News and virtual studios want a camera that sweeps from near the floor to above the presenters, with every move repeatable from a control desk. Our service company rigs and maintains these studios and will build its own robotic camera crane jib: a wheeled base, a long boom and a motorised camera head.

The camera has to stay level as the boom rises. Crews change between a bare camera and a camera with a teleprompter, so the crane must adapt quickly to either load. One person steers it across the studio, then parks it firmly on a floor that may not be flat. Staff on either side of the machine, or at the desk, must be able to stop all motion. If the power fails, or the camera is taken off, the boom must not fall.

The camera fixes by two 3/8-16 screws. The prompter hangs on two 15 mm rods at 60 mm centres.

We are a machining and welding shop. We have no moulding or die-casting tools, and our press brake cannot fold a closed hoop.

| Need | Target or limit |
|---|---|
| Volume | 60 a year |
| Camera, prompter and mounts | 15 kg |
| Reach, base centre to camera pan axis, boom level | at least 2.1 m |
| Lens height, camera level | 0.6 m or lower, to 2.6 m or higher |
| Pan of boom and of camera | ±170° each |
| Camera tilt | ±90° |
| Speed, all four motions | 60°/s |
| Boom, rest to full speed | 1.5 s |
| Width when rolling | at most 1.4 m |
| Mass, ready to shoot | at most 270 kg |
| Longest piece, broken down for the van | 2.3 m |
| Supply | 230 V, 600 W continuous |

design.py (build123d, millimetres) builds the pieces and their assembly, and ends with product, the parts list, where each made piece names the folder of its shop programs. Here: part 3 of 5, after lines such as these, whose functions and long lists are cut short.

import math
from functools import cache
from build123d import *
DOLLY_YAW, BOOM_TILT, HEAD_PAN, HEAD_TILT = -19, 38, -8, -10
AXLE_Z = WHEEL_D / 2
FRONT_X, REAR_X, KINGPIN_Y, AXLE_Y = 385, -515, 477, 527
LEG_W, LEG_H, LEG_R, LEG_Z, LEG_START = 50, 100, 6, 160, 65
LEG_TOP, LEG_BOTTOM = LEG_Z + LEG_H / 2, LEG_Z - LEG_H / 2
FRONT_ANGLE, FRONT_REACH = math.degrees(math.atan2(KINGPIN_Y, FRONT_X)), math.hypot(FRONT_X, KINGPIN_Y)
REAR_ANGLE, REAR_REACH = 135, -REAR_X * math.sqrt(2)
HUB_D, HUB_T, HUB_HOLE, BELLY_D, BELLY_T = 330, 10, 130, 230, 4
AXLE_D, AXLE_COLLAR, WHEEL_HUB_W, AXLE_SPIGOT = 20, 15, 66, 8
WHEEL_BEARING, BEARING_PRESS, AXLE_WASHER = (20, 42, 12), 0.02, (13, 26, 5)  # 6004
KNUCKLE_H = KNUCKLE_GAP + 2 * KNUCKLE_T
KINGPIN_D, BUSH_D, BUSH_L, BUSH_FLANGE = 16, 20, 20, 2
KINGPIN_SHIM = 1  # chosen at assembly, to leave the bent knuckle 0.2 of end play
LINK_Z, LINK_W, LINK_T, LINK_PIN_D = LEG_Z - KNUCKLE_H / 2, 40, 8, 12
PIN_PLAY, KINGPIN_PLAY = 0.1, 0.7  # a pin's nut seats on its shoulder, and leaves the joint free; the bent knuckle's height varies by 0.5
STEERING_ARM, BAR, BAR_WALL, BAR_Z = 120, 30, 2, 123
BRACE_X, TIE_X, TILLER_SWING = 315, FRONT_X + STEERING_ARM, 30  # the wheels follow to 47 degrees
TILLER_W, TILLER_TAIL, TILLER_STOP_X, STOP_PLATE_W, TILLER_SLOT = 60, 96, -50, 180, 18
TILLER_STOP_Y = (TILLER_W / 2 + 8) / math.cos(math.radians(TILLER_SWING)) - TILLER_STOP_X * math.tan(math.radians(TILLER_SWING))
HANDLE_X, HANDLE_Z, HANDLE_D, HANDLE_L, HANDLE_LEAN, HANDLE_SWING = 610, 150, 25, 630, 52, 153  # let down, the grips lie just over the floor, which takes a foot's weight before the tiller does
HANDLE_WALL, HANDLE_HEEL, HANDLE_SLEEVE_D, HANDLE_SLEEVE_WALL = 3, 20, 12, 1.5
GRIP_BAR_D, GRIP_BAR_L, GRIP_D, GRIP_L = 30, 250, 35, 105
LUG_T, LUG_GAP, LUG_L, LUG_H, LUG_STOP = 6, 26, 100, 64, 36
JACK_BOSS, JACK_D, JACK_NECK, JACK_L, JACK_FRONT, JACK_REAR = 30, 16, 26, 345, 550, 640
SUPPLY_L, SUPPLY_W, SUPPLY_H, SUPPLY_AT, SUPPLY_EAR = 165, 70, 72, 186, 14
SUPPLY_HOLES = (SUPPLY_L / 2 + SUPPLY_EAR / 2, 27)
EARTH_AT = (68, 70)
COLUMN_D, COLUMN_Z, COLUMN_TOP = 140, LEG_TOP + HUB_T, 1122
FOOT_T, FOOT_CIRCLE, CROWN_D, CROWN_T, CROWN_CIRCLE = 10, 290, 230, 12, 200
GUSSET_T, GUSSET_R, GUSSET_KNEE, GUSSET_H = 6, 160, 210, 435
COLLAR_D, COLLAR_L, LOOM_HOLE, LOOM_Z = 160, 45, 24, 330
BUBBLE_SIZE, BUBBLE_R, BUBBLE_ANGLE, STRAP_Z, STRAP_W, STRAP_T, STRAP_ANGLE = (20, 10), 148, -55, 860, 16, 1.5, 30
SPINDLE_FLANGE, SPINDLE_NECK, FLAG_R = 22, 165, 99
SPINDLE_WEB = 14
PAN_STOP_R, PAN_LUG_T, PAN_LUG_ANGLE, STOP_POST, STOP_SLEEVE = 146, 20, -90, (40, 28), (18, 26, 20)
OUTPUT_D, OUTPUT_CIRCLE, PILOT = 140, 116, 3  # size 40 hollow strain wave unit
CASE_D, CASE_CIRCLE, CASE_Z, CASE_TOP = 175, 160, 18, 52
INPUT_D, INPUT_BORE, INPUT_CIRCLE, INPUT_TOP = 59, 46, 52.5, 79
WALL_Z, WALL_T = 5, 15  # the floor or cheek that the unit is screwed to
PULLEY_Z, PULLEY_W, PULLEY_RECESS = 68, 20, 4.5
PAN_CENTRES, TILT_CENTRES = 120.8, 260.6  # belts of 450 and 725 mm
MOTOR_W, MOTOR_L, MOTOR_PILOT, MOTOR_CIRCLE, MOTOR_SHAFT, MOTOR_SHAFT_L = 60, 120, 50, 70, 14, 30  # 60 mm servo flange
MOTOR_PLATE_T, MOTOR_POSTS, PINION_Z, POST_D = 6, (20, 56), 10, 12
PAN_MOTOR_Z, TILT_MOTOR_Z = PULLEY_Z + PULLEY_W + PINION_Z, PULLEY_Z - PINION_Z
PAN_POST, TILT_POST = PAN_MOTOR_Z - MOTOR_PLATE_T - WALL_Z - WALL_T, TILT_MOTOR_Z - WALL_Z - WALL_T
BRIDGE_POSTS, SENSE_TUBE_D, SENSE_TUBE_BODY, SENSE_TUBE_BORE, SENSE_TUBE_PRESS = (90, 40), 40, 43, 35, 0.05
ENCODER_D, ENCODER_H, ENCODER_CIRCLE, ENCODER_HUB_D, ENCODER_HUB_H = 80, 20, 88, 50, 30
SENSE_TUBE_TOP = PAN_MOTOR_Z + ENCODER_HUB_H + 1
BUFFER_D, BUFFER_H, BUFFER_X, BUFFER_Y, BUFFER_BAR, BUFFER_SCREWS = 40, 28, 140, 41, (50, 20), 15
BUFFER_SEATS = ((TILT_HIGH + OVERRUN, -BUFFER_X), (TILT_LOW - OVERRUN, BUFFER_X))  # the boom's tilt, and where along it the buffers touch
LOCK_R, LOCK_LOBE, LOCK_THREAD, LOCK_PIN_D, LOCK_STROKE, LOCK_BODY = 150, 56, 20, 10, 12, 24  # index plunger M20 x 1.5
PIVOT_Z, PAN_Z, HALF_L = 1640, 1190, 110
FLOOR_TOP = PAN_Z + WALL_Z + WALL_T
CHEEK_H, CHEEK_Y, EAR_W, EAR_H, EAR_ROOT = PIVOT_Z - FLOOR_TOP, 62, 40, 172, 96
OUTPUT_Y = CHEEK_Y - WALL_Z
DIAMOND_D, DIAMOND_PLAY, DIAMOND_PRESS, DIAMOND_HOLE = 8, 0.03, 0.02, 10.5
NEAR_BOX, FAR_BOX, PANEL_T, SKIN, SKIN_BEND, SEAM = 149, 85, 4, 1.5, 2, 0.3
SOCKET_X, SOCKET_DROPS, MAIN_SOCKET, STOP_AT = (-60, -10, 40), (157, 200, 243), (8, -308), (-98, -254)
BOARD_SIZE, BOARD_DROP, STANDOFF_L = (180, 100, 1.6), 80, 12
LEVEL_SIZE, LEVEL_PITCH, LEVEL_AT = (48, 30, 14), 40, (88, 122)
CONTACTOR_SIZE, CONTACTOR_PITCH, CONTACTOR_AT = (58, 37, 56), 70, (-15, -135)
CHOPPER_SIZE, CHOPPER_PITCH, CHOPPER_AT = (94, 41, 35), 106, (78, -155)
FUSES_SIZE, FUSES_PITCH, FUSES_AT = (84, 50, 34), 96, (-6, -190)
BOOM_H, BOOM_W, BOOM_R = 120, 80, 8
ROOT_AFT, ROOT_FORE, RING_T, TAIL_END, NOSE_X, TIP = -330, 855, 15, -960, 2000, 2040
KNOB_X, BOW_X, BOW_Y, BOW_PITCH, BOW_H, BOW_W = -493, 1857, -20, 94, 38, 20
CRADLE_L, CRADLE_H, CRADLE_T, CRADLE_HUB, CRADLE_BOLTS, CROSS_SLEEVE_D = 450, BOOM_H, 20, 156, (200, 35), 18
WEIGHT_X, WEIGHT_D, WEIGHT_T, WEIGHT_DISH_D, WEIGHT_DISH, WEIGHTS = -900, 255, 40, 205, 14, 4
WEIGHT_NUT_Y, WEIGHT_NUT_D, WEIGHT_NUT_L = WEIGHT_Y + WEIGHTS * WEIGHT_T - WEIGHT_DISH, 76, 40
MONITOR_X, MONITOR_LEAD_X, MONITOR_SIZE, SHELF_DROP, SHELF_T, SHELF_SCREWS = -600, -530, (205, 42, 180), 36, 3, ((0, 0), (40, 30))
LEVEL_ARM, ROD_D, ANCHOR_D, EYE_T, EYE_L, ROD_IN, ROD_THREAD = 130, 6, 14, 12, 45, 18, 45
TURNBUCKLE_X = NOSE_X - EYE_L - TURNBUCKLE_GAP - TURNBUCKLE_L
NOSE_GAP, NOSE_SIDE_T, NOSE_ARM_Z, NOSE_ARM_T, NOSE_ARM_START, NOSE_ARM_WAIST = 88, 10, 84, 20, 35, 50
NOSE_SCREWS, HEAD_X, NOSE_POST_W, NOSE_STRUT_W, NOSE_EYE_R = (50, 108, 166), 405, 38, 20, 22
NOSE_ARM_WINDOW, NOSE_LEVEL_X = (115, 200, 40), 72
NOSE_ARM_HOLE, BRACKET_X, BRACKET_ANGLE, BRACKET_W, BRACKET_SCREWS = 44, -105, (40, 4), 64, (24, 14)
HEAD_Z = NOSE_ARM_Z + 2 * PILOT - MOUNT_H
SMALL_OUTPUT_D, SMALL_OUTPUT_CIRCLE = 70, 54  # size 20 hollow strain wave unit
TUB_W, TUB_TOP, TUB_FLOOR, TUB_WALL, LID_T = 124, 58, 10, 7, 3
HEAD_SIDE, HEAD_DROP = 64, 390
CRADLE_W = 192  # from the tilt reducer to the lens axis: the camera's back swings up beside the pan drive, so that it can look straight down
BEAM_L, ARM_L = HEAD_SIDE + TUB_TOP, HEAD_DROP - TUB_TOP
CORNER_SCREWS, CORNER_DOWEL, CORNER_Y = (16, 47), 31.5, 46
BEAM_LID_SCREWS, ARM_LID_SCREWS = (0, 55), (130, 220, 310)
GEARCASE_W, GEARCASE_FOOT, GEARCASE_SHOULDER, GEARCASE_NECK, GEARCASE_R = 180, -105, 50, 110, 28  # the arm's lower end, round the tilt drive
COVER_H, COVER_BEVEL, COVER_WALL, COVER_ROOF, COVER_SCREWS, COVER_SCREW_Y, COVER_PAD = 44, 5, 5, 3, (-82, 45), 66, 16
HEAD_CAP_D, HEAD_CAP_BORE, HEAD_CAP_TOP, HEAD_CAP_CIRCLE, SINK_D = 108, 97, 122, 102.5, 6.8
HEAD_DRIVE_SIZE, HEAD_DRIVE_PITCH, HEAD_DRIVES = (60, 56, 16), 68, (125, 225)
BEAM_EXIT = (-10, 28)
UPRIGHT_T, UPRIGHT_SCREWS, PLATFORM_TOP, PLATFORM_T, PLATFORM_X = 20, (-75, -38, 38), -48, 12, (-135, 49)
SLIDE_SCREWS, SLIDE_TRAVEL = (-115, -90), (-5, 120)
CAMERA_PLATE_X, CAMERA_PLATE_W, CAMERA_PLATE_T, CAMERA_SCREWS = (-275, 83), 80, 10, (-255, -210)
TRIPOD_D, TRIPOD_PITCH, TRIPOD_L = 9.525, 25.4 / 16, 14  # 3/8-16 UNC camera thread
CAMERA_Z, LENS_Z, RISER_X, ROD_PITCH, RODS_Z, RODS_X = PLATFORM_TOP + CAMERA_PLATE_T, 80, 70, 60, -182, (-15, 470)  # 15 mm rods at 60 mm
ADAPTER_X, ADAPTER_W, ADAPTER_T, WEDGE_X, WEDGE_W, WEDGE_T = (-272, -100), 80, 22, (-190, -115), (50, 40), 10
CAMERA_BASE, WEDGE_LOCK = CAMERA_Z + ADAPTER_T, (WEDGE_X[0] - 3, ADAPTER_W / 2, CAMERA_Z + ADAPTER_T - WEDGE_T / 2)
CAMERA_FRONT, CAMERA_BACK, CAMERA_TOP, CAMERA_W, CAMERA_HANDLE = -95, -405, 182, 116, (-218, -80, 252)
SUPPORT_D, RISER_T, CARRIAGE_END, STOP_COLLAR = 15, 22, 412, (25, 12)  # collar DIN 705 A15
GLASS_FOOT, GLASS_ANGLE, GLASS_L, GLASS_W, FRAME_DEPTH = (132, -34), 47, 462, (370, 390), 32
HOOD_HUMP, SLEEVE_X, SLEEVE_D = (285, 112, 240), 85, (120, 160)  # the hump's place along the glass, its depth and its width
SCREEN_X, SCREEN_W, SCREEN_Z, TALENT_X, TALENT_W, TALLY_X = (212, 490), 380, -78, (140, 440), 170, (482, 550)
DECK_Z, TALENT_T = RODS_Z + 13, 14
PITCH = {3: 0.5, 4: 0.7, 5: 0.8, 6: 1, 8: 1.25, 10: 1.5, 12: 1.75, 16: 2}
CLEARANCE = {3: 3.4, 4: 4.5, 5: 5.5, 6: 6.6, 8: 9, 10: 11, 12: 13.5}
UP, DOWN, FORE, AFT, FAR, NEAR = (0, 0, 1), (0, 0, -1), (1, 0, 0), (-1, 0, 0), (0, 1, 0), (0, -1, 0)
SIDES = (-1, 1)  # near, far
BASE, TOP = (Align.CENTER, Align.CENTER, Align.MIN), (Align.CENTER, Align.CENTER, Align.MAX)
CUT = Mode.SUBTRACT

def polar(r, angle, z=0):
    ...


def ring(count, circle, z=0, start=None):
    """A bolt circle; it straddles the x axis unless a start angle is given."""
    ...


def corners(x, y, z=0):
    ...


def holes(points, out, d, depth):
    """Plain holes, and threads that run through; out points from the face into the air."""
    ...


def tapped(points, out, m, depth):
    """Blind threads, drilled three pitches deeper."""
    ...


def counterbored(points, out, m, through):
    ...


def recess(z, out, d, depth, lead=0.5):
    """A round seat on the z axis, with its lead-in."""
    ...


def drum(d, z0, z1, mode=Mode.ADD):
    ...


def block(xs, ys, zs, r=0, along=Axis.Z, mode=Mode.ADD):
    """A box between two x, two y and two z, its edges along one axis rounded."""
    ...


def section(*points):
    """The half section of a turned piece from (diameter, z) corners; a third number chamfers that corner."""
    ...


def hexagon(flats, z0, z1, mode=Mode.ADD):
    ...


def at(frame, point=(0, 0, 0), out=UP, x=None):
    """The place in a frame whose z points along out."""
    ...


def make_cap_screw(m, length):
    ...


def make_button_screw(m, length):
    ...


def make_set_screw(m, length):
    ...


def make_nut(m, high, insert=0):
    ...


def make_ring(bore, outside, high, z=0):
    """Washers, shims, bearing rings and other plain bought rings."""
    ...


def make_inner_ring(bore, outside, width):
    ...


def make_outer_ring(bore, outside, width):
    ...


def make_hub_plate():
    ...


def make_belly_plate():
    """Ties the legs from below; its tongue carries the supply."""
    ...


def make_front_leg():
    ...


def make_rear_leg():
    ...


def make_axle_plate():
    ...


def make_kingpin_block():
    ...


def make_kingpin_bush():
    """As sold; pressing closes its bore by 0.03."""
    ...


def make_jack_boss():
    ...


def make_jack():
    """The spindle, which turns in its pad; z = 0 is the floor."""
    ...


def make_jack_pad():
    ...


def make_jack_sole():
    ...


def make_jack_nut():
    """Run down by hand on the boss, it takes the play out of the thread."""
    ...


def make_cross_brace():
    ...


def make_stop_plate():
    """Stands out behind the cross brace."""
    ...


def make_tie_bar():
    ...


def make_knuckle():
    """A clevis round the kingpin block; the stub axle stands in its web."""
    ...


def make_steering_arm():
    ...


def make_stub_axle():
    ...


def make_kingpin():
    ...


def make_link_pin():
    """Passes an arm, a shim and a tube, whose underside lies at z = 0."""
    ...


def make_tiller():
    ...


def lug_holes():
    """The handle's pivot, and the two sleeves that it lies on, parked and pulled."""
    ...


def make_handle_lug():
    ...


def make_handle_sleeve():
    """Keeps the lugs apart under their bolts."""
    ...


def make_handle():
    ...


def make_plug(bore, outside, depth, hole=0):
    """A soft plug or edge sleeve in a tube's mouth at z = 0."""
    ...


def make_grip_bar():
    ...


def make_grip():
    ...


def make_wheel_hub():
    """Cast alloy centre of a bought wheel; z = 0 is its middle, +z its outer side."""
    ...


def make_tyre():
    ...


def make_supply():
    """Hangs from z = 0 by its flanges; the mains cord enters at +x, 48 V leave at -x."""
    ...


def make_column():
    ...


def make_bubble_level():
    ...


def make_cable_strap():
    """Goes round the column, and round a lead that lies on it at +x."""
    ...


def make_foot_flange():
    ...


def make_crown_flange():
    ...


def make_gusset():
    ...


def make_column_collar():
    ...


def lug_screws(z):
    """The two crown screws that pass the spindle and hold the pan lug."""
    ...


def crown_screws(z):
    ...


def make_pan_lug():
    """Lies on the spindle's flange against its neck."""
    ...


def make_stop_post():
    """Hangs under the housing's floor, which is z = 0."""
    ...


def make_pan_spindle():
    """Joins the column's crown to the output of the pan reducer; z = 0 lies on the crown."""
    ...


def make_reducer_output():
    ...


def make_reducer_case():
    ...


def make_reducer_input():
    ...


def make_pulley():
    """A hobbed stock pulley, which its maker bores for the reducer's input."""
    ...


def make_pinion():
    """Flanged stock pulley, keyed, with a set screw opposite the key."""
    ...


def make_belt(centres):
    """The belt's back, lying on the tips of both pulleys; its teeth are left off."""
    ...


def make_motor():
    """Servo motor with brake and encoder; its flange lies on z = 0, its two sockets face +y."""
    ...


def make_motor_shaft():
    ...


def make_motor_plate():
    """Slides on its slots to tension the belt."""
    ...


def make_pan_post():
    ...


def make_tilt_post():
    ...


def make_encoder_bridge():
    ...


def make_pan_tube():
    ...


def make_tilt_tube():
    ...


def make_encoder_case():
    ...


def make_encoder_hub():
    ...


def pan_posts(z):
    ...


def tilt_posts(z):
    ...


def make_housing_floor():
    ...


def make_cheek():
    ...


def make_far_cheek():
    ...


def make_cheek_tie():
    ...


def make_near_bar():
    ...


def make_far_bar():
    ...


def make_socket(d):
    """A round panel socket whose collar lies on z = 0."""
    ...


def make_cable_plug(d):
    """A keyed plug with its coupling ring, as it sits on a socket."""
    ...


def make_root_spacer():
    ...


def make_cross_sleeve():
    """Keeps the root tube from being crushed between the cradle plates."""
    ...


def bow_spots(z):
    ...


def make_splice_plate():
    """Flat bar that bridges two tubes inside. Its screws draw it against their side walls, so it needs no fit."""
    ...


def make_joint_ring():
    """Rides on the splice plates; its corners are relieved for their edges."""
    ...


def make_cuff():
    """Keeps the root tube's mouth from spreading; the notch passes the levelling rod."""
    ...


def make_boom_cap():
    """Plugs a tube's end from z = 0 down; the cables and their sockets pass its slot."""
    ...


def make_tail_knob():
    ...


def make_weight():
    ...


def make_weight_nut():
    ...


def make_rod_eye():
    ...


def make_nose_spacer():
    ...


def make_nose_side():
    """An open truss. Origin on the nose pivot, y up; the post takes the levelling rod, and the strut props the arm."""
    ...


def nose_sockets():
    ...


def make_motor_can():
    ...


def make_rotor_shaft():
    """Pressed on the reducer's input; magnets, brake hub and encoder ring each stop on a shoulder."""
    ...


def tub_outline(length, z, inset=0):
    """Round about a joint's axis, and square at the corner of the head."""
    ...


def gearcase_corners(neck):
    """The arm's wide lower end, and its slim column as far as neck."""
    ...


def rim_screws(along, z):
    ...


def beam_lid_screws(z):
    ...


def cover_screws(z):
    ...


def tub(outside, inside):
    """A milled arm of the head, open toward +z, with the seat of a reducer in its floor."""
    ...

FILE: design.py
def make_head_beam():
    with BuildPart() as p:
        tub(tub_outline(BEAM_L, WALL_Z), tub_outline(HEAD_SIDE - 2, WALL_Z + TUB_FLOOR, TUB_WALL))
        tapped(beam_lid_screws(TUB_TOP), UP, 3, 9)
        block((HEAD_SIDE - 30, BEAM_L - TUB_WALL), (-30, 30), (WALL_Z + TUB_FLOOR, TUB_TOP), 12, mode=CUT)
        counterbored([(HEAD_SIDE + x, side * CORNER_Y, WALL_Z) for x in CORNER_SCREWS for side in SIDES], DOWN, 6, TUB_TOP)
        holes([(HEAD_SIDE + CORNER_DOWEL, -CORNER_Y, TUB_TOP)], UP, 6, 12)
        holes([(HEAD_SIDE + CORNER_DOWEL, CORNER_Y, TUB_TOP)], UP, DIAMOND_D, DIAMOND_HOLE)
        holes([(BEAM_L, *BEAM_EXIT)], FORE, 14, TUB_WALL + 1)
    return p.part


def make_head_arm():
    """A slim column that widens into the tilt drive's case. The pocket leaves a pad for each of the cover's screws."""
    wide, slim, floor = GEARCASE_W / 2, TUB_W / 2, GEARCASE_FOOT + TUB_WALL
    room = [(floor, wide - 50), (floor + 43, wide - TUB_WALL), (COVER_SCREWS[1] - 24, wide - TUB_WALL), (COVER_SCREWS[1], slim - TUB_WALL), (ARM_L - 22, slim - TUB_WALL)]
    with BuildSketch(Plane.XY.offset(WALL_Z)) as outside:
        Polygon(*gearcase_corners(ARM_L), align=None)
        fillet(outside.vertices().filter_by_position(Axis.X, GEARCASE_FOOT - 1, GEARCASE_NECK + 1), GEARCASE_R)
    with BuildSketch(Plane.XY.offset(WALL_Z + TUB_FLOOR)) as inside:
        Polygon(*[(x, -y) for x, y in room], *room[::-1], align=None)
        fillet(inside.vertices(), 12)
    with BuildPart() as p:
        tub(outside.sketch, inside.sketch)
        tapped(rim_screws(ARM_LID_SCREWS, TUB_TOP), UP, 3, 9)
        tapped(cover_screws(TUB_TOP), UP, 5, 14)
        tapped([(ARM_L, side * CORNER_Y, z) for z in CORNER_SCREWS for side in SIDES], FORE, 6, 16)
        holes([(ARM_L, side * CORNER_Y, CORNER_DOWEL) for side in SIDES], FORE, 6, 12)
        holes([(ARM_L, 0, 34)], FORE, 24, 23)
        tapped([(x + side * HEAD_DRIVE_PITCH / 2, 0, WALL_Z + TUB_FLOOR) for x in HEAD_DRIVES for side in SIDES], UP, 3, 6)
    return p.part


def make_beam_lid():
    with BuildPart() as p:
        extrude(tub_outline(HEAD_SIDE + WALL_Z - SEAM, 0), LID_T)
        drum(93, 0, LID_T, CUT)
        holes(beam_lid_screws(0), DOWN, CLEARANCE[3], LID_T)
        with Locations(*[Plane(spot, z_dir=DOWN) for spot in ring(4, HEAD_CAP_CIRCLE)]):
            CounterSinkHole(CLEARANCE[3] / 2, SINK_D / 2, LID_T, 90)
    return p.part


def make_arm_lid():
    with BuildPart() as p:
        block((GEARCASE_NECK + SEAM, ARM_L - SEAM), (-TUB_W / 2, TUB_W / 2), (0, LID_T), 2)
        holes(rim_screws(ARM_LID_SCREWS, 0), DOWN, CLEARANCE[3], LID_T)
    return p.part


def make_tilt_cover():
    """A bevelled case over the tilt motor, brake and encoder; z = 0 lies on the arm's rim. Its pocket leaves a pad round each screw."""
    with BuildSketch() as outside:
        Polygon(*gearcase_corners(GEARCASE_NECK), align=None)
        fillet(outside.vertices().group_by(Axis.X)[-1], 8)
        fillet(outside.vertices().filter_by_position(Axis.X, GEARCASE_FOOT - 1, GEARCASE_SHOULDER + 1), GEARCASE_R)
    with BuildSketch() as inside:
        Polygon(*gearcase_corners(GEARCASE_NECK), align=None)
        offset(amount=-COVER_WALL, kind=Kind.INTERSECTION)
        for x, y, _ in cover_screws(0):
            reach = GEARCASE_R * (x < 0)
            with Locations((x - reach, y + math.copysign(GEARCASE_R, y))):
                Rectangle(COVER_PAD + 2 * reach, COVER_PAD + 2 * GEARCASE_R, mode=CUT)
        fillet(inside.vertices(), COVER_PAD / 2 - 0.5)
    with BuildPart() as p:
        extrude(outside.sketch, COVER_H, dir=UP)
        chamfer(p.edges().group_by(Axis.Z)[-1], COVER_BEVEL)
        extrude(inside.sketch, COVER_H - COVER_ROOF, dir=UP, mode=CUT)
        counterbored(cover_screws(COVER_H), UP, 5, COVER_H)
    return p.part


def make_head_cap():
    high = HEAD_CAP_TOP - TUB_TOP - LID_T
    with BuildPart() as p:
        revolve(section((HEAD_CAP_BORE, 0), (HEAD_CAP_D, 0), (HEAD_CAP_D, high, 4), (0, high), (0, high - 4), (HEAD_CAP_BORE, high - 4)), Axis.Z)
        tapped(ring(4, HEAD_CAP_CIRCLE), DOWN, 3, 9)
    return p.part


def make_upright():
    """Origin on the tilt reducer's output, y up, z toward the arm."""
    fore, aft = UPRIGHT_SCREWS[-1] + 15, UPRIGHT_SCREWS[0] - 15
    with BuildPart() as p:
        with BuildSketch(Plane.XY.offset(PILOT)) as side:
            Polygon((aft, PLATFORM_TOP), (fore, PLATFORM_TOP), (fore, 48), (-36, 48), (aft, PLATFORM_TOP + 28), align=None)
            fillet(side.vertices().group_by(Axis.Y)[-1], 44)
        extrude(amount=-UPRIGHT_T)
        recess(PILOT, UP, SMALL_OUTPUT_D + 0.04, PILOT)
        drum(20, -UPRIGHT_T, PILOT, CUT)
        counterbored(ring(6, SMALL_OUTPUT_CIRCLE, PILOT - UPRIGHT_T), DOWN, 5, UPRIGHT_T)
        tapped([(x, PLATFORM_TOP, PILOT - UPRIGHT_T / 2) for x in UPRIGHT_SCREWS], NEAR, 6, 17)
    return p.part


def make_platform():
    """The camera plate slides in its slot, to balance the load."""
    (aft, fore), edge, half = PLATFORM_X, -CRADLE_W - PILOT, CAMERA_PLATE_W / 2 + 5
    first, last = (x + travel for x, travel in zip(SLIDE_SCREWS, SLIDE_TRAVEL))
    with BuildPart() as p:
        with BuildSketch() as plan:
            Polygon((UPRIGHT_SCREWS[0] - 15, edge), (UPRIGHT_SCREWS[-1] + 15, edge), (fore, -half), (fore, half), (aft, half), (aft, -half), align=None)
            fillet(plan.vertices().filter_by_position(Axis.Y, edge + 1, half), 12)
            with Locations(((first + last) / 2, 0)):
                SlotCenterToCenter(last - first - 0.2, 8.2, mode=CUT)
        extrude(amount=-PLATFORM_T)
        holes([(x, edge + UPRIGHT_T / 2, 0) for x in UPRIGHT_SCREWS], UP, CLEARANCE[6], PLATFORM_T)
    return p.part


def make_camera_plate():
    with BuildPart() as p:
        block(CAMERA_PLATE_X, (-CAMERA_PLATE_W / 2, CAMERA_PLATE_W / 2), (0, CAMERA_PLATE_T), 8)
        holes([(x, 0, 0) for x in SLIDE_SCREWS], DOWN, 8, CAMERA_PLATE_T)
        holes([(x, 0, 0) for x in CAMERA_SCREWS], DOWN, 10, CAMERA_PLATE_T)
        holes([(x, 0, 0) for x in CAMERA_SCREWS], DOWN, 18, 5.5)
        holes([(RISER_X, side * ROD_PITCH / 2, 0) for side in SIDES], DOWN, CLEARANCE[6], CAMERA_PLATE_T)
    return p.part


def make_camera_screw():
    with BuildPart() as p:
        revolve(section((0, -TRIPOD_L), (TRIPOD_D, -TRIPOD_L, 1), (TRIPOD_D, 0), (16, 0), (16, 5, 1), (0, 5)), Axis.Z)
        hexagon(5.5, 1.5, 5, CUT)
    return p.part


# ================================================================ payload, from the head's tilt axis
def wedge(start, play=0):
    """The dovetail under the camera."""
    with BuildSketch(Plane.YZ.offset(start)) as profile:
        Polygon(*[(side * (w / 2 + play), z) for side in SIDES for w, z in list(zip(WEDGE_W, (CAMERA_BASE - WEDGE_T, CAMERA_BASE)))[::-side]], align=None)
    return profile.sketch


def make_camera_adapter():
    """The camera's wedge drops into the open channel and slides forward; a thumb screw across the channel shuts it in."""
    with BuildPart() as p:
        block(ADAPTER_X, (-ADAPTER_W / 2, ADAPTER_W / 2), (CAMERA_Z, CAMERA_BASE), 6)
        extrude(wedge(WEDGE_X[0], 0.05), WEDGE_X[1] - WEDGE_X[0], dir=FORE, mode=CUT)
        block((ADAPTER_X[0], WEDGE_X[0]), (-WEDGE_W[0] / 2 - 1, WEDGE_W[0] / 2 + 1), (CAMERA_BASE - WEDGE_T, CAMERA_BASE), mode=CUT)
        holes([(x, 0, CAMERA_Z) for x in CAMERA_SCREWS], DOWN, TRIPOD_D, 11)
        holes([WEDGE_LOCK], FAR, 6, ADAPTER_W)
        holes([WEDGE_LOCK], FAR, CLEARANCE[6], ADAPTER_W / 2)
    return p.part


def make_wedge_lock():
    with BuildPart() as p:
        revolve(section((0, -ADAPTER_W), (6, -ADAPTER_W, 0.6), (6, 0), (9.5, 0), (9.5, 28), (24, 28, 1), (24, 34, 1), (0, 34)), Axis.Z)
    return p.part


def make_camera():
    """A rounded body with a sloping back, a high carrying handle, and a transmitter with its aerial under the back."""
    half, (handle_aft, handle_fore, handle_top), heel = CAMERA_W / 2, CAMERA_HANDLE, CAMERA_PLATE_X[0] - 8
    with BuildPart() as p:
        with BuildSketch(Plane.XZ) as side:
            Polygon((CAMERA_FRONT, CAMERA_BASE), (CAMERA_FRONT, CAMERA_TOP), (CAMERA_BACK + 32, CAMERA_TOP), (CAMERA_BACK, 30), (CAMERA_BACK, CAMERA_BASE), align=None)
            fillet(side.vertices().filter_by_position(Axis.Y, 0, CAMERA_TOP), 26)
        extrude(amount=half, both=True)
        fillet(p.faces().filter_by(Axis.Y).edges().filter_by(lambda edge: edge.center().Z > CAMERA_BASE + 1), 18)
        extrude(wedge(WEDGE_X[0]), WEDGE_X[1] - WEDGE_X[0], dir=FORE)
        for out in (NEAR, FAR):  # domed side covers
            face = Plane((-215, out[1] * half, 112), x_dir=FORE, z_dir=out)
            for rise in (0, 5):
                with BuildSketch(face.offset(rise)):
                    RectangleRounded(200 - 5 * rise, 96 - 5 * rise, 30 - rise)
            loft(ruled=True)
        holes([(x, -half, 48) for x in range(-230, -130, 22)], NEAR, 10, 2)  # buttons
        with Locations(*[Plane((x, -half, 16), z_dir=NEAR) for x in range(-370, -270, 30)]):  # sockets
            Cylinder(8, 4, align=BASE)
        with BuildSketch(Plane.XZ) as grip:
            Polygon((handle_aft - 6, CAMERA_TOP - 5), (CAMERA_FRONT - 12, CAMERA_TOP - 5), (handle_fore + 6, handle_top), (handle_aft + 6, handle_top), align=None)
            fillet(grip.vertices().group_by(Axis.Y)[-1], 18)
            offset(amount=-13, mode=CUT)
        extrude(amount=13, both=True)
        with BuildSketch(Plane.XZ) as pack:
            Polygon((CAMERA_BACK + 5, CAMERA_BASE), (CAMERA_BACK + 5, -98), (heel + 55, -98), (heel + 55, -76), (heel, -72), (heel, CAMERA_BASE), align=None)
            fillet(pack.vertices().filter_by_position(Axis.Y, -100, -70), 8)
        extrude(amount=half - 12, both=True)
        with Locations((CAMERA_BACK + 40, -20, -98)):  # aerial
            Cylinder(7, 90, align=TOP)
    return p.part


def make_lens():
    """Along z from the camera's mount; the servo grip lies at -y."""
    with BuildPart() as p:
        revolve(section((0, 0), (72, 0), (72, 18), (88, 18, 2), (88, 60), (94, 60, 1), (94, 110, 1), (90, 110), (90, 135), (100, 135, 1), (100, 185, 1), (96, 185), (108, 215, 1), (98, 215), (92, 205), (0, 205)), Axis.Z)
        block((-42, 42), (-104, -40), (25, 165), 18)
    return p.part


def make_rod_support():
    with BuildPart() as p:
        block((RISER_X - RISER_T / 2, RISER_X + RISER_T / 2), (-42, 42), (RODS_Z - 12, PLATFORM_TOP), 8)
        with Locations(*[Plane((RODS_X[0], side * ROD_PITCH / 2, RODS_Z), z_dir=FORE) for side in SIDES]):
            Cylinder(SUPPORT_D / 2, RODS_X[1] - RODS_X[0], align=BASE)
        holes([(RISER_X, side * ROD_PITCH / 2, PLATFORM_TOP) for side in SIDES], UP, 6, 14)
    return p.part


def make_stop_collar():
    d, wide = STOP_COLLAR
    with BuildPart() as p:
        revolve(section((SUPPORT_D + 0.04, 0), (d, 0, 0.5), (d, wide, 0.5), (SUPPORT_D + 0.04, wide)), Axis.Z)
        holes([(d / 2, 0, wide / 2)], FORE, 6, d / 2)
    return p.part


def make_prompter_carriage():
    """Slides on the rods up to the riser, and is shut in by two collars. Its post carries the hood, and its spine the monitors and the tally."""
    back = RISER_X + RISER_T / 2
    with BuildPart() as p:
        with BuildSketch(Plane.XZ):
            Polygon((back, RODS_Z - 12), (back + 22, RODS_Z - 12), (back + 22, -110), (GLASS_FOOT[0] + 2, GLASS_FOOT[1]), (back + 10, GLASS_FOOT[1]), (back, PLATFORM_TOP - 4), align=None)
        extrude(amount=42, both=True)
        block((back, TALLY_X[0] + 20), (-10, 10), (RODS_Z, DECK_Z))
        block((CARRIAGE_END - 22, CARRIAGE_END), (-44, 44), (RODS_Z - 13, DECK_Z), 5, Axis.X)
        extrude(glass_outline(-4, 8), FRAME_DEPTH + 4, dir=glass_plane().z_dir, mode=CUT)
        holes([(back, side * ROD_PITCH / 2, RODS_Z) for side in SIDES], AFT, SUPPORT_D + 0.1, CARRIAGE_END - back)
    return p.part


def glass_plane():
    """Origin at the foot of the glass, x up its slope, z toward the camera."""
    along, up, _ = polar(1, GLASS_ANGLE)
    return Plane((GLASS_FOOT[0], 0, GLASS_FOOT[1]), x_dir=(along, 0, up), z_dir=(-up, 0, along))


def glass_outline(height, grow, along=(0, GLASS_L), widths=GLASS_W):
    """A trapezium parallel to the glass."""
    plane, (low, high), (foot, top) = glass_plane().offset(height), along, (w / 2 + grow for w in widths)
    return Face(Wire.make_polygon([plane.from_local_coords(c) for c in ((low - grow, -foot), (high + grow, -top), (high + grow, top), (low - grow, foot))]))


def hood_shell(inset):
    """Rises from the frame to a hump over the lens."""
    hump, depth, wide = HOOD_HUMP
    rims = glass_outline(FRAME_DEPTH, 4 - inset), glass_outline(depth - inset, -inset, (hump - 12, hump + 12), (wide, wide))
    return Solid.make_loft([rim.outer_wire() for rim in rims], ruled=True)


def lens_sleeve(inset):
    """Flares from the lens into the hood."""
    with BuildPart(mode=Mode.PRIVATE) as sleeve:
        with Locations(Plane((SLEEVE_X, 0, LENS_Z), z_dir=FORE)):
            Cone(SLEEVE_D[0] / 2 - inset, SLEEVE_D[1] / 2 - inset, 200, align=BASE)
        split(bisect_by=glass_plane().offset(FRAME_DEPTH + 5 - inset))
    return sleeve.part


def make_prompter_hood():
    """A frame round the glass, a humped hood behind it, and a sleeve round the lens."""
    back, sleeves = glass_plane().z_dir, [lens_sleeve(inset) for inset in (0, 4)]
    with BuildPart() as p:
        extrude(glass_outline(-4, 8), FRAME_DEPTH + 4, dir=back)
        add([hood_shell(0), sleeves[0]])
        extrude(glass_outline(-4, 0), FRAME_DEPTH + 4, dir=back, mode=CUT)
        add([hood_shell(4.5), sleeves[1]], mode=CUT)
    return p.part


def make_prompter_glass():
    with BuildPart() as p:
        extrude(glass_outline(0, 0), 3, dir=glass_plane().z_dir)
    return p.part


def make_prompter_monitor():
    """A thin screen that lies face up under the glass, on a narrow foot."""
    (aft, fore), half = SCREEN_X, SCREEN_W / 2
    middle = Plane(((aft + fore) / 2, 0, SCREEN_Z))
    with BuildPart() as p:
        for drop, inset in ((0, 0), (7, 0), (22, 40)):
            with BuildSketch(middle.offset(-drop)):
                RectangleRounded(fore - aft - 2 * inset, SCREEN_W - 2 * inset, 6)
        loft(ruled=True)
        block((aft + 12, fore - 12), (12 - half, half - 12), (SCREEN_Z - 2, SCREEN_Z), mode=CUT)
        block((aft + 70, fore - 110), (-25, 25), (DECK_Z + TALENT_T, SCREEN_Z - 22), 10)
    return p.part


def make_talent_monitor():
    """Folded flat on the rods."""
    with BuildPart() as p:
        block(TALENT_X, (-TALENT_W / 2, TALENT_W / 2), (DECK_Z, DECK_Z + TALENT_T), 8)
    return p.part


def make_tally_display():
    """A number display over a round lamp, on the spine's tip."""
    aft, fore = TALLY_X
    with BuildPart() as p:
        block(TALLY_X, (-50, 50), (DECK_Z, DECK_Z + 30), 8, Axis.Y)
        block((fore - 2, fore), (-42, 42), (DECK_Z + 9, DECK_Z + 21), mode=CUT)
        block((aft + 20, fore - 20), (-14, 14), (RODS_Z - 10, DECK_Z), 4)
        with Locations(Plane((aft - 8, 0, RODS_Z - 20), z_dir=FORE)):
            Cylinder(18, fore - aft, align=BASE)
    return p.part


# ================================================================ frames
WORLD, DOLLY = Location(), Rot(0, 0, DOLLY_YAW)
FRONT_LEGS = [DOLLY * Pos(0, 0, LEG_Z) * Rot(0, 0, side * FRONT_ANGLE) for side in SIDES]
REAR_LEGS = [DOLLY * Pos(0, 0, LEG_Z) * Rot(0, 0, side * REAR_ANGLE) for side in SIDES]

BELLY = DOLLY * Pos(0, 0, LEG_BOTTOM - BELLY_T) * Rot(0, 0, -REAR_ANGLE)
SUPPLY = BELLY * Pos(SUPPLY_AT, 0, 0)
JACKS = [leg * Pos(JACK_FRONT, -side * (LEG_W + JACK_BOSS) / 2, 0) for side, leg in zip(SIDES, FRONT_LEGS)]
JACKS += [leg * Pos(JACK_REAR, side * (LEG_W + JACK_BOSS) / 2, 0) for side, leg in zip(SIDES, REAR_LEGS)]
KINGPINS = [DOLLY * Pos(FRONT_X, side * KINGPIN_Y, LEG_Z) for side in SIDES]
AXLES = [at(DOLLY, (x, side * AXLE_Y, AXLE_Z), (0, side, 0), FORE) for x in (FRONT_X, REAR_X) for side in SIDES]
WHEELS = [axle * Pos(0, 0, AXLE_COLLAR + WHEEL_HUB_W / 2) for axle in AXLES]
WHEEL_SEATS = [wheel * Pos(0, 0, z) for wheel in WHEELS for z in (-WHEEL_HUB_W / 2, WHEEL_HUB_W / 2 - WHEEL_BEARING[2])]
LINK_PINS = [DOLLY * Pos(x, y, BAR_Z - BAR / 2) for x, y in ((BRACE_X, 0), (TIE_X, -KINGPIN_Y), (TIE_X, 0), (TIE_X, KINGPIN_Y))]
STOP_PLATE = DOLLY * Pos(BRACE_X, 0, BAR_Z - BAR / 2 + 4)
TILLER_STOPS = [STOP_PLATE * Pos(TILLER_STOP_X, side * TILLER_STOP_Y, 0) for side in SIDES]
LUGS = at(DOLLY, (HANDLE_X, 0, HANDLE_Z), NEAR, FORE)
HANDLE = DOLLY * Pos(HANDLE_X, 0, HANDLE_Z) * Rot(0, -HANDLE_LEAN, 0)
COLUMN, CROWN = DOLLY * Pos(0, 0, COLUMN_Z), DOLLY * Pos(0, 0, COLUMN_TOP)
DESK = at(DOLLY, (-COLUMN_D / 2, 0, LOOM_Z), AFT)

FLOOR = Pos(0, 0, PAN_Z + WALL_Z)
CHEEKS = [at(WORLD, (0, side * CHEEK_Y, PIVOT_Z), (0, side, 0), (-side, 0, 0)) for side in SIDES]
BOXES = [cheek * Pos(0, 0, WALL_T) for cheek in CHEEKS]
PANELS = [box * Pos(0, 0, depth) for box, depth in zip(BOXES, (NEAR_BOX, FAR_BOX))]
FORK = CHEEKS[0] * Pos(0, 0, -2 * CHEEK_Y)
UNITS = [at(WORLD, (0, 0, PAN_Z), UP, FAR), at(WORLD, (0, -OUTPUT_Y, PIVOT_Z), NEAR, DOWN)]  # pan, tilt; x toward the motor
MOTORS = [UNITS[0] * Pos(PAN_CENTRES, 0, PAN_MOTOR_Z) * Rot(180, 0, 0), UNITS[1] * Pos(TILT_CENTRES, 0, TILT_MOTOR_Z)]
ENCODERS = [Pos(0, 0, PAN_Z + PAN_MOTOR_Z), BOXES[0] * Pos(0, 0, PAN_POST + MOTOR_PLATE_T)]
LONG_POSTS = [FLOOR * Pos(spot) for spot in pan_posts(WALL_T)] + [BOXES[0] * Pos(spot) for spot in corners(*BRIDGE_POSTS)]  # under the pan motor and both encoder bridges
IDLER = at(WORLD, (0, OUTPUT_Y, PIVOT_Z), FAR, FORE)
STOPS = [panel * Pos(-side * STOP_AT[0], STOP_AT[1], 0) for side, panel in zip(SIDES, PANELS)]
CONTACTOR, FUSES, CHOPPER = Pos(*CONTACTOR_AT, FLOOR_TOP), Pos(*FUSES_AT, FLOOR_TOP), Pos(*CHOPPER_AT, FLOOR_TOP) * Rot(0, 0, 90)
PAN_STOP, LOCK = at(FLOOR, (0, PAN_STOP_R, 0), DOWN), BOXES[1] * Pos(LOCK_R, 0, 0)
BUFFER_BARS = [Pos(0, 0, PIVOT_Z) * Rot(0, -tilt, 0) * Pos(x, 0, -BOOM_H / 2 - BUFFER_H) for tilt, x in BUFFER_SEATS]  # rear, front
BUFFERS = [bar * Pos(0, side * BUFFER_Y, 0) for bar in BUFFER_BARS for side in SIDES]
BOARD = PANELS[0] * Pos(0, -BOARD_DROP, PANEL_T - STANDOFF_L) * Rot(0, 180, 0)

BOOM = Pos(0, 0, PIVOT_Z) * Rot(0, -BOOM_TILT, 0)
CRADLES = [at(BOOM, (0, side * BOOM_W / 2, 0), (0, side, 0), FORE) for side in SIDES]
OUTPUTS = [DOLLY * Pos(0, 0, PAN_Z), CRADLES[0] * Pos(0, 0, CRADLE_T - PILOT)]
TRUNNION = CRADLES[1] * Pos(0, 0, CRADLE_T - PILOT)
HUBS = [encoder * Rot(0, 0, side * 90) for side, encoder in zip(SIDES, ENCODERS)]
JOINTS = [BOOM * Pos(ROOT_AFT, 0, 0) * Rot(0, 0, 180), BOOM * Pos(ROOT_FORE, 0, 0)]  # tail, front
SPLICES = [joint * Pos(RING_T / 2, 0, 0) for joint in JOINTS]
RIVET_NUTS = [at(BOOM, (KNOB_X, 0, -BOOM_H / 2), DOWN), *[at(BOOM, spot) for spot in bow_spots(BOOM_H / 2)]]
WEIGHT_SIDES = [at(BOOM, (WEIGHT_X, 0, 0), (0, side, 0), FORE) for side in SIDES]
WEIGHT_NUTS = [side * Pos(0, 0, WEIGHT_NUT_Y) * Rot(0, 0, turn) for side, turn in zip(WEIGHT_SIDES, (-70, 72))]
SHELF = BOOM * Pos(MONITOR_X, -BOOM_W / 2, 0) * Rot(0, BOOM_TILT, 0)
MONITOR = SHELF * Pos(0, -MONITOR_SIZE[1] / 2 - 18, -SHELF_DROP)
ROD = Pos(0, 0, LEVEL_ARM) * BOOM
EYES = [at(ROD, (0, 0, 0), FAR, FORE), at(ROD, (NOSE_X, 0, 0), FAR, AFT)]
TURNBUCKLE = at(ROD, (TURNBUCKLE_X, 0, 0), FORE, FAR)

NOSE = BOOM * Pos(NOSE_X, 0, 0) * Rot(0, BOOM_TILT, 0)
NOSE_ARM = NOSE * Pos(HEAD_X, 0, NOSE_ARM_Z)
BRACKET = at(NOSE_ARM, (BRACKET_X, 0, NOSE_ARM_T), FAR, AFT)
NOSE_PLUGS = [at(BRACKET, spot, AFT, UP) for spot in nose_sockets()]  # camera, head
MOUNT = NOSE * Pos(HEAD_X, 0, HEAD_Z)
LEVELS = [Pos(*LEVEL_AT, FLOOR_TOP) * Rot(0, 0, -90), NOSE * Pos(NOSE_LEVEL_X, 0, NOSE_ARM_Z + NOSE_ARM_T)]
HEAD = MOUNT * Rot(0, 0, HEAD_PAN)
TUBS = [at(HEAD, (0, 0, 0), DOWN, NEAR), at(HEAD, (0, -HEAD_SIDE, -HEAD_DROP), NEAR, UP)]  # pan, tilt
LIDS = [frame * Pos(0, 0, TUB_TOP) for frame in TUBS]
HEAD_BOARDS = [TUBS[1] * Pos(x, 0, WALL_Z + TUB_FLOOR) for x in HEAD_DRIVES[::-1]]
CAMERA = HEAD * Pos(0, CRADLE_W - HEAD_SIDE, -HEAD_DROP) * Rot(0, -HEAD_TILT, 0)
STOP_COLLARS = [at(CAMERA, (CARRIAGE_END, side * ROD_PITCH / 2, RODS_Z), FORE, DOWN) for side in SIDES]
UPRIGHT = at(CAMERA, (0, -CRADLE_W, 0), NEAR, FORE)
HEAD_OUTPUTS = [MOUNT * Rot(180, 0, 0), UPRIGHT]


# ================================================================ words of the product
def spot_in(frame, *point):
    return [round(v, 4) for v in (frame * Pos(*point)).position]


def way_in(frame, direction):
    return [round(v, 6) for v in (frame * Pos(direction)).position - frame.position]


def copies(text):
    """'Cheek-1..2, Handle-1' stands for Cheek-1, Cheek-2 and Handle-1."""
    names = []
    for item in text.split(", "):
        name, _, numbers = item.rpartition("-")
        first, _, last = numbers.partition("..")
        names += [f"{name}-{k}" for k in range(int(first), int(last or first) + 1)]
    return names


def made(material, finish, *names, **more):
    return {name: {"folder": name.lower().replace(" ", "_"), "material": material, "finish": finish, **more} for name in names}


def standard(size, *names):
    return {name: {"bought": size} for name in names}


def unit(title, finish, material, parts, **more):
    """A bought unit; parts gives the grams of each of its pieces, or its grams and its own words."""
    own = lambda part: {"grams": part[0], **part[1]} if isinstance(part, tuple) else {"grams": part}
    return {name: {"bought": title, "finish": finish, "material": material, **more, **own(part)} for name, part in parts.items()}


def threads(male, d, starts, direction, length, pitch=None):
    return {"threads": [{"male": male, "d": d, "pitch": pitch or PITCH[d], "from": list(start), "to": list(Vector(start) + Vector(direction) * length)} for start in starts]}


def connector(name, d, poles, socket_grams, plug_grams):
    """A keyed panel socket, and the cable plug whose ring screws on to it."""
    ends = [threads(True, d, [(0, 0, z)], way, length, 1)["threads"][0] for z, way, length in ((0, DOWN, 14), (3, UP, 12))]
    return {**unit(f"panel socket M{d} x 1, {poles}", "chrome", "brass", {f"{name} socket": (socket_grams, {"threads": ends})}),
            **unit(f"cable plug M{d} x 1 with cord grip, {poles}", "black paint", "brass", {f"{name} plug": (plug_grams, threads(False, d, [(0, 0, 5)], UP, 10, 1))})}


def joined(how, first, second):
    """Pairs copies in turn; a single copy on one side meets all on the other."""
    a, b = copies(first), copies(second)
    return [[a[k * len(a) // max(len(a), len(b))], b[k * len(b) // max(len(a), len(b))], how] for k in range(max(len(a), len(b)))]


def hinge(name, on, moves, frame, axis=UP, **more):
    return {"name": name, "type": "hinge", "on": on, "moves": moves, "at": spot_in(frame, 0, 0, 0), "axis": way_in(frame, axis), **more}


def put(text, frame=WORLD, direction=UP, travel=60):
    return {"put": [text] if text[0] == "@" else copies(text), "from": way_in(frame, direction), "travel": travel}


def group(name, frame, direction, travel, first, *steps):
    """Builds a group aside, and puts it in."""
    return [{"group": name, "steps": [{"put": copies(first)}, *steps]}, put("@" + name, frame, direction, travel)]


def span(name, k, count):
    """The k-th run of so many copies, counted from 0."""
    return f"{name}-{k * count + 1}..{(k + 1) * count}"


def cable(d, *runs, finish="black rubber"):
    """Each run is a body, a frame and corners in that frame; the corners are rounded to four diameters where there is room."""
    bends = [(body, (frame * Pos(corner)).position) for body, frame, *points in runs for corner in points]
    legs = [b - a for (_, a), (_, b) in zip(bends, bends[1:])]
    through = [(*bends[0], legs[0])]
    for k, ((body, corner), before, after) in enumerate(zip(bends[1:], legs, legs[1:])):
        room = min(before.length * (0.98 if k == 0 else 0.49), after.length * (0.98 if k == len(legs) - 2 else 0.49))
        back = min(max(4 * d * math.tan(math.radians(before.get_angle(after)) / 2), 3 * d), room)
        through += [(body, corner - before.normalized() * back, before), (body, corner + after.normalized() * back, after)]
    through.append((*bends[-1], legs[-1]))
    return {"d": d, "finish": finish, "through": [[body, [round(v, 2) for v in point], [round(v, 4) for v in heading.normalized()]] for body, point, heading in through]}


if __name__ == "__main__":
    front_leg, rear_leg, axle_plate, kingpin_block, bush = make_front_leg(), make_rear_leg(), make_axle_plate(), make_kingpin_block(), make_kingpin_bush()
    jack_boss, jack, knuckle, steering_arm, stub_axle, kingpin = make_jack_boss(), make_jack(), make_knuckle(), make_steering_arm(), make_stub_axle(), make_kingpin()
    link_pin, handle_lug, grip, wheel_hub, tyre, gusset = make_link_pin(), make_handle_lug(), make_grip(), make_wheel_hub(), make_tyre(), make_gusset()
    inner_ring, outer_ring = make_inner_ring(*WHEEL_BEARING), make_outer_ring(*WHEEL_BEARING)
    pan_post, tilt_post, cheek_tie, near_bar, far_bar = make_pan_post(), make_tilt_post(), make_cheek_tie(), make_near_bar(), make_far_bar()
    cross_sleeve, splice_plate, joint_ring, cuff, boom_cap = make_cross_sleeve(), make_splice_plate(), make_joint_ring(), make_cuff(), make_boom_cap()
    weight, weight_nut, rod_eye, root_spacer, nose_spacer = make_weight(), make_weight_nut(), make_rod_eye(), make_root_spacer(), make_nose_spacer()
    nose_side, motor_can, rotor_shaft, camera_screw = make_nose_side(), make_motor_can(), make_rotor_shaft(), make_camera_screw()
    jack_pad, jack_sole, jack_nut, tail_knob = make_jack_pad(), make_jack_sole(), make_jack_nut(), make_tail_knob()
    edge_sleeve = make_plug(SENSE_TUBE_BORE, SENSE_TUBE_D, 8, 30)
    cap, button = make_cap_screw, make_button_screw
    nut_m6, nut_m8, nut_m12 = make_nut(6, 5.2, 1.8), make_nut(8, 6.8, 2.4), make_nut(12, 10.8, 3.6)
    washer_m5, washer_m8, washer_m12 = make_ring(5.3, 10, 1), make_ring(8.4, 16, 1.6), make_ring(13, 24, 2.5)

    assembly = Compound(children=[
        DOLLY * Pos(0, 0, LEG_TOP) * make_hub_plate(),  # Hub plate-1
        BELLY * make_belly_plate(),  # Belly plate-1
        *[leg * front_leg for leg in FRONT_LEGS],  # Front leg
        *[leg * Rot(turn, 0, 0) * rear_leg for leg, turn in zip(REAR_LEGS, (180, 0))],  # Rear leg
        *[at(DOLLY, (REAR_X, -side * REAR_X, LEG_Z), (0, side, 0), (-side, 0, 0)) * axle_plate for side in SIDES],  # Axle plate
        *[leg * Pos(FRONT_REACH, 0, 0) * kingpin_block for leg in FRONT_LEGS],  # Kingpin block
        DOLLY * Pos(BRACE_X, 0, BAR_Z) * make_cross_brace(),  # Cross brace-1
        STOP_PLATE * make_stop_plate(),  # Stop plate-1
        *[place * jack_boss for place in JACKS],  # Jack boss
        *[place * Pos(0, 0, -LEG_Z) * jack for place in JACKS],  # Jack
        *[place * Pos(0, 0, -LEG_Z) * jack_pad for place in JACKS],  # Jack pad
        *[place * Pos(0, 0, -LEG_Z) * jack_sole for place in JACKS],  # Jack sole
        *[place * Pos(0, 0, LEG_H / 2) * jack_nut for place in JACKS],  # Jack nut
        *[at(pin, (0, 0, end * LEG_H / 2), (0, 0, end)) * bush for pin in KINGPINS for end in SIDES],  # Kingpin bush
        *[at(pin, (0, 0, end * (LEG_H / 2 + BUSH_FLANGE)), (0, 0, end)) * make_ring(KINGPIN_D + 0.1, 22, KINGPIN_SHIM) for pin in KINGPINS for end in SIDES],  # Kingpin shim
        *[pin * Rot(0, 0, turn) * knuckle for pin, turn in zip(KINGPINS, (180, 0))],  # Knuckle
        *[pin * Pos(0, 0, -KNUCKLE_H / 2) * steering_arm for pin in KINGPINS],  # Steering arm
        *[pin * Pos(0, 0, KNUCKLE_H / 2) * kingpin for pin in KINGPINS],  # Kingpin
        *[at(pin, (0, 0, -KNUCKLE_H / 2 - KINGPIN_PLAY), DOWN) * washer_m12 for pin in KINGPINS],  # Kingpin washer
        *[at(pin, (0, 0, -KNUCKLE_H / 2 - KINGPIN_PLAY - 2.5), DOWN) * nut_m12 for pin in KINGPINS],  # Kingpin nut
        *[axle * stub_axle for axle in AXLES],  # Stub axle
        *[wheel * wheel_hub for wheel in WHEELS],  # Wheel hub
        *[wheel * tyre for wheel in WHEELS],  # Tyre
        *[seat * inner_ring for seat in WHEEL_SEATS],  # Wheel bearing inner ring
        *[seat * outer_ring for seat in WHEEL_SEATS],  # Wheel bearing outer ring
        *[seat * make_ring(20.2, 26, WHEEL_HUB_W - 2 * WHEEL_BEARING[2], WHEEL_BEARING[2]) for seat in WHEEL_SEATS[::2]],  # Wheel spacer
        *[wheel * Pos(0, 0, WHEEL_HUB_W / 2) * make_ring(*AXLE_WASHER) for wheel in WHEELS],  # Axle washer
        *[wheel * Pos(0, 0, WHEEL_HUB_W / 2 + AXLE_WASHER[2]) * nut_m12 for wheel in WHEELS],  # Axle nut
        DOLLY * Pos(TIE_X, 0, BAR_Z) * make_tie_bar(),  # Tie bar-1
        DOLLY * Pos(BRACE_X, 0, LINK_Z) * make_tiller(),  # Tiller-1
        *[pin * link_pin for pin in LINK_PINS],  # Link pin
        *[pin * make_ring(LINK_PIN_D, 18, 1, -1) for pin in LINK_PINS],  # Link shim
        *[pin * Pos(0, 0, BAR + PIN_PLAY) * washer_m8 for pin in LINK_PINS],  # Link washer
        *[pin * Pos(0, 0, BAR + PIN_PLAY + 1.6) * nut_m8 for pin in LINK_PINS],  # Link nut
        *[at(stop, out=DOWN) * cap(10, 25) for stop in TILLER_STOPS],  # Tiller stop
        *[stop * Pos(0, 0, LINK_T) * make_nut(10, 8.4, 3) for stop in TILLER_STOPS],  # Tiller stop nut
        *[LUGS * Pos(0, 0, z) * handle_lug for z in (LUG_GAP / 2, -LUG_GAP / 2 - LUG_T)],  # Handle lug
        *[LUGS * Pos(x, y, -LUG_GAP / 2) * make_handle_sleeve() for x, y, _ in lug_holes()],  # Handle sleeve
        *[LUGS * Pos(x, y, LUG_GAP / 2 + LUG_T) * cap(8, 50) for x, y, _ in lug_holes()],  # Handle bolt
        *[at(LUGS, (x, y, -LUG_GAP / 2 - LUG_T), DOWN) * nut_m8 for x, y, _ in lug_holes()],  # Handle nut
        HANDLE * make_handle(),  # Handle-1
        at(HANDLE, (0, 0, -HANDLE_HEEL), DOWN) * make_plug(HANDLE_D - 2 * HANDLE_WALL, HANDLE_D - 1, 10),  # Handle plug-1
        at(HANDLE, (0, 0, HANDLE_L), FAR, DOWN) * make_grip_bar(),  # Grip bar-1
        *[at(HANDLE, (0, side * GRIP_BAR_L / 2, HANDLE_L), (0, side, 0)) * grip for side in SIDES],  # Grip
        SUPPLY * make_supply(),  # Supply-1
        *[at(SUPPLY, spot, DOWN) * cap(4, 6) for spot in corners(*SUPPLY_HOLES, -2)],  # Supply screw
        at(BELLY, (*EARTH_AT, 0), DOWN) * make_ring(5.3, 10, 2),  # Earth lug-1
        at(BELLY, (*EARTH_AT, -2), DOWN) * cap(5, 6),  # Earth screw-1

        COLUMN * make_column(),  # Column-1
        COLUMN * make_foot_flange(),  # Foot flange-1
        *[COLUMN * Rot(0, 0, 45 + 90 * k) * Pos(0, GUSSET_T / 2, FOOT_T) * Rot(90, 0, 0) * gusset for k in range(4)],  # Gusset
        CROWN * Pos(0, 0, -CROWN_T - COLLAR_L) * make_column_collar(),  # Column collar-1
        CROWN * Pos(0, 0, -CROWN_T) * make_crown_flange(),  # Crown flange-1
        *[at(COLUMN, spot) * cap(10, 20) for spot in ring(8, FOOT_CIRCLE, FOOT_T)],  # Foot screw
        COLUMN * Pos(polar(BUBBLE_R, BUBBLE_ANGLE, FOOT_T)) * make_bubble_level(),  # Bubble level-1
        Pos(0, 0, STRAP_Z - STRAP_W / 2) * Rot(0, 0, STRAP_ANGLE) * make_cable_strap(),  # Cable strap-1
        DESK * make_socket(LOOM_HOLE),  # Desk socket-1
        DESK * make_cable_plug(LOOM_HOLE),  # Desk plug-1
        CROWN * make_pan_spindle(),  # Pan spindle-1
        *[at(CROWN, spot, DOWN) * cap(10, 30) for spot in crown_screws(-CROWN_T)],  # Crown screw
        CROWN * Pos(0, 0, SPINDLE_FLANGE) * make_pan_lug(),  # Pan lug-1
        *[at(CROWN, spot, DOWN) * cap(10, 50) for spot in lug_screws(-CROWN_T)],  # Lug screw
        *[at(OUTPUTS[0], spot, DOWN) * cap(8, 25) for spot in ring(8, OUTPUT_CIRCLE, -SPINDLE_WEB)],  # Spindle screw
        DOLLY * Pos(FLAG_R, 0, PAN_Z - 26) * cap(6, 30),  # Pan flag-1
        CROWN * Pos(FLAG_R, 0, SPINDLE_FLANGE) * make_nut(6, 5.2),  # Flag nut-1
        OUTPUTS[0] * make_pan_tube(),  # Pan tube-1
        OUTPUTS[1] * make_tilt_tube(),  # Tilt tube-1

        *[output * make_reducer_output() for output in OUTPUTS],  # Reducer output
        *[unit * make_reducer_case() for unit in UNITS],  # Reducer case
        *[unit * make_reducer_input() for unit in UNITS],  # Reducer input
        *[at(unit, spot) * cap(6, 45) for unit in UNITS for spot in ring(8, CASE_CIRCLE, CASE_TOP)],  # Reducer screw
        *[unit * Pos(0, 0, PULLEY_Z) * make_pulley() for unit in UNITS],  # Pulley
        *[at(unit, spot) * cap(4, 12) for unit in UNITS for spot in ring(6, INPUT_CIRCLE, PULLEY_Z + PULLEY_W - PULLEY_RECESS)],  # Pulley screw
        *[motor * make_motor() for motor in MOTORS],  # Servo motor
        *[motor * make_motor_shaft() for motor in MOTORS],  # Motor shaft
        *[motor * make_motor_plate() for motor in MOTORS],  # Motor plate
        *[at(motor, spot, DOWN) * cap(5, 12) for motor in MOTORS for spot in ring(4, MOTOR_CIRCLE, -7)],  # Motor screw
        *[motor * Pos(0, 0, PINION_Z) * make_pinion() for motor in MOTORS],  # Motor pulley
        *[at(motor, (MOTOR_SHAFT / 2 + 5, 0, PINION_Z + PULLEY_W / 2), FORE) * make_set_screw(4, 5) for motor in MOTORS],  # Pulley set screw
        UNITS[0] * Pos(0, 0, PULLEY_Z + PULLEY_W / 2) * make_belt(PAN_CENTRES),  # Pan belt-1
        UNITS[1] * Pos(0, 0, PULLEY_Z + PULLEY_W / 2) * make_belt(TILT_CENTRES),  # Tilt belt-1
        *[post * pan_post for post in LONG_POSTS],  # Pan post
        *[post * Pos(0, 0, PAN_POST + MOTOR_PLATE_T) * washer_m5 for post in LONG_POSTS],  # Pan post washer
        *[post * Pos(0, 0, PAN_POST + MOTOR_PLATE_T + 1) * cap(5, 90) for post in LONG_POSTS],  # Pan post screw
        *[at(BOXES[0], spot) * tilt_post for spot in tilt_posts(0)],  # Tilt post
        *[at(BOXES[0], spot) * washer_m5 for spot in tilt_posts(TILT_POST + MOTOR_PLATE_T)],  # Tilt post washer
        *[at(BOXES[0], spot) * cap(5, 55) for spot in tilt_posts(TILT_POST + MOTOR_PLATE_T + 1)],  # Tilt post screw
        *[place * Pos(0, 0, -MOTOR_PLATE_T) * make_encoder_bridge() for place in ENCODERS],  # Encoder bridge
        *[place * make_encoder_case() for place in ENCODERS],  # Encoder
        *[hub * make_encoder_hub() for hub in HUBS],  # Encoder hub
        *[at(hub, (ENCODER_HUB_D / 2, 0, ENCODER_HUB_H - 5), FORE) * make_set_screw(4, 5) for hub in HUBS],  # Encoder set screw
        *[at(place, spot) * cap(3, 6) for place in ENCODERS for spot in ring(3, ENCODER_CIRCLE, 2)],  # Encoder screw
        *[at(OUTPUTS[0], (0, 0, z), out) * edge_sleeve for z, out in ((SENSE_TUBE_TOP, UP), (-SPINDLE_WEB, DOWN))],  # Edge sleeve

        FLOOR * make_housing_floor(),  # Housing floor-1
        PAN_STOP * make_stop_post(),  # Stop post-1
        PAN_STOP * make_ring(STOP_SLEEVE[0] - 0.4, *STOP_SLEEVE[1:], STOP_POST[1]),  # Stop sleeve-1
        at(PAN_STOP, (0, 0, -WALL_T), DOWN) * cap(12, 30),  # Stop post screw-1
        CHEEKS[0] * make_cheek(),  # Cheek-1
        CHEEKS[1] * make_far_cheek(),  # Far cheek-1
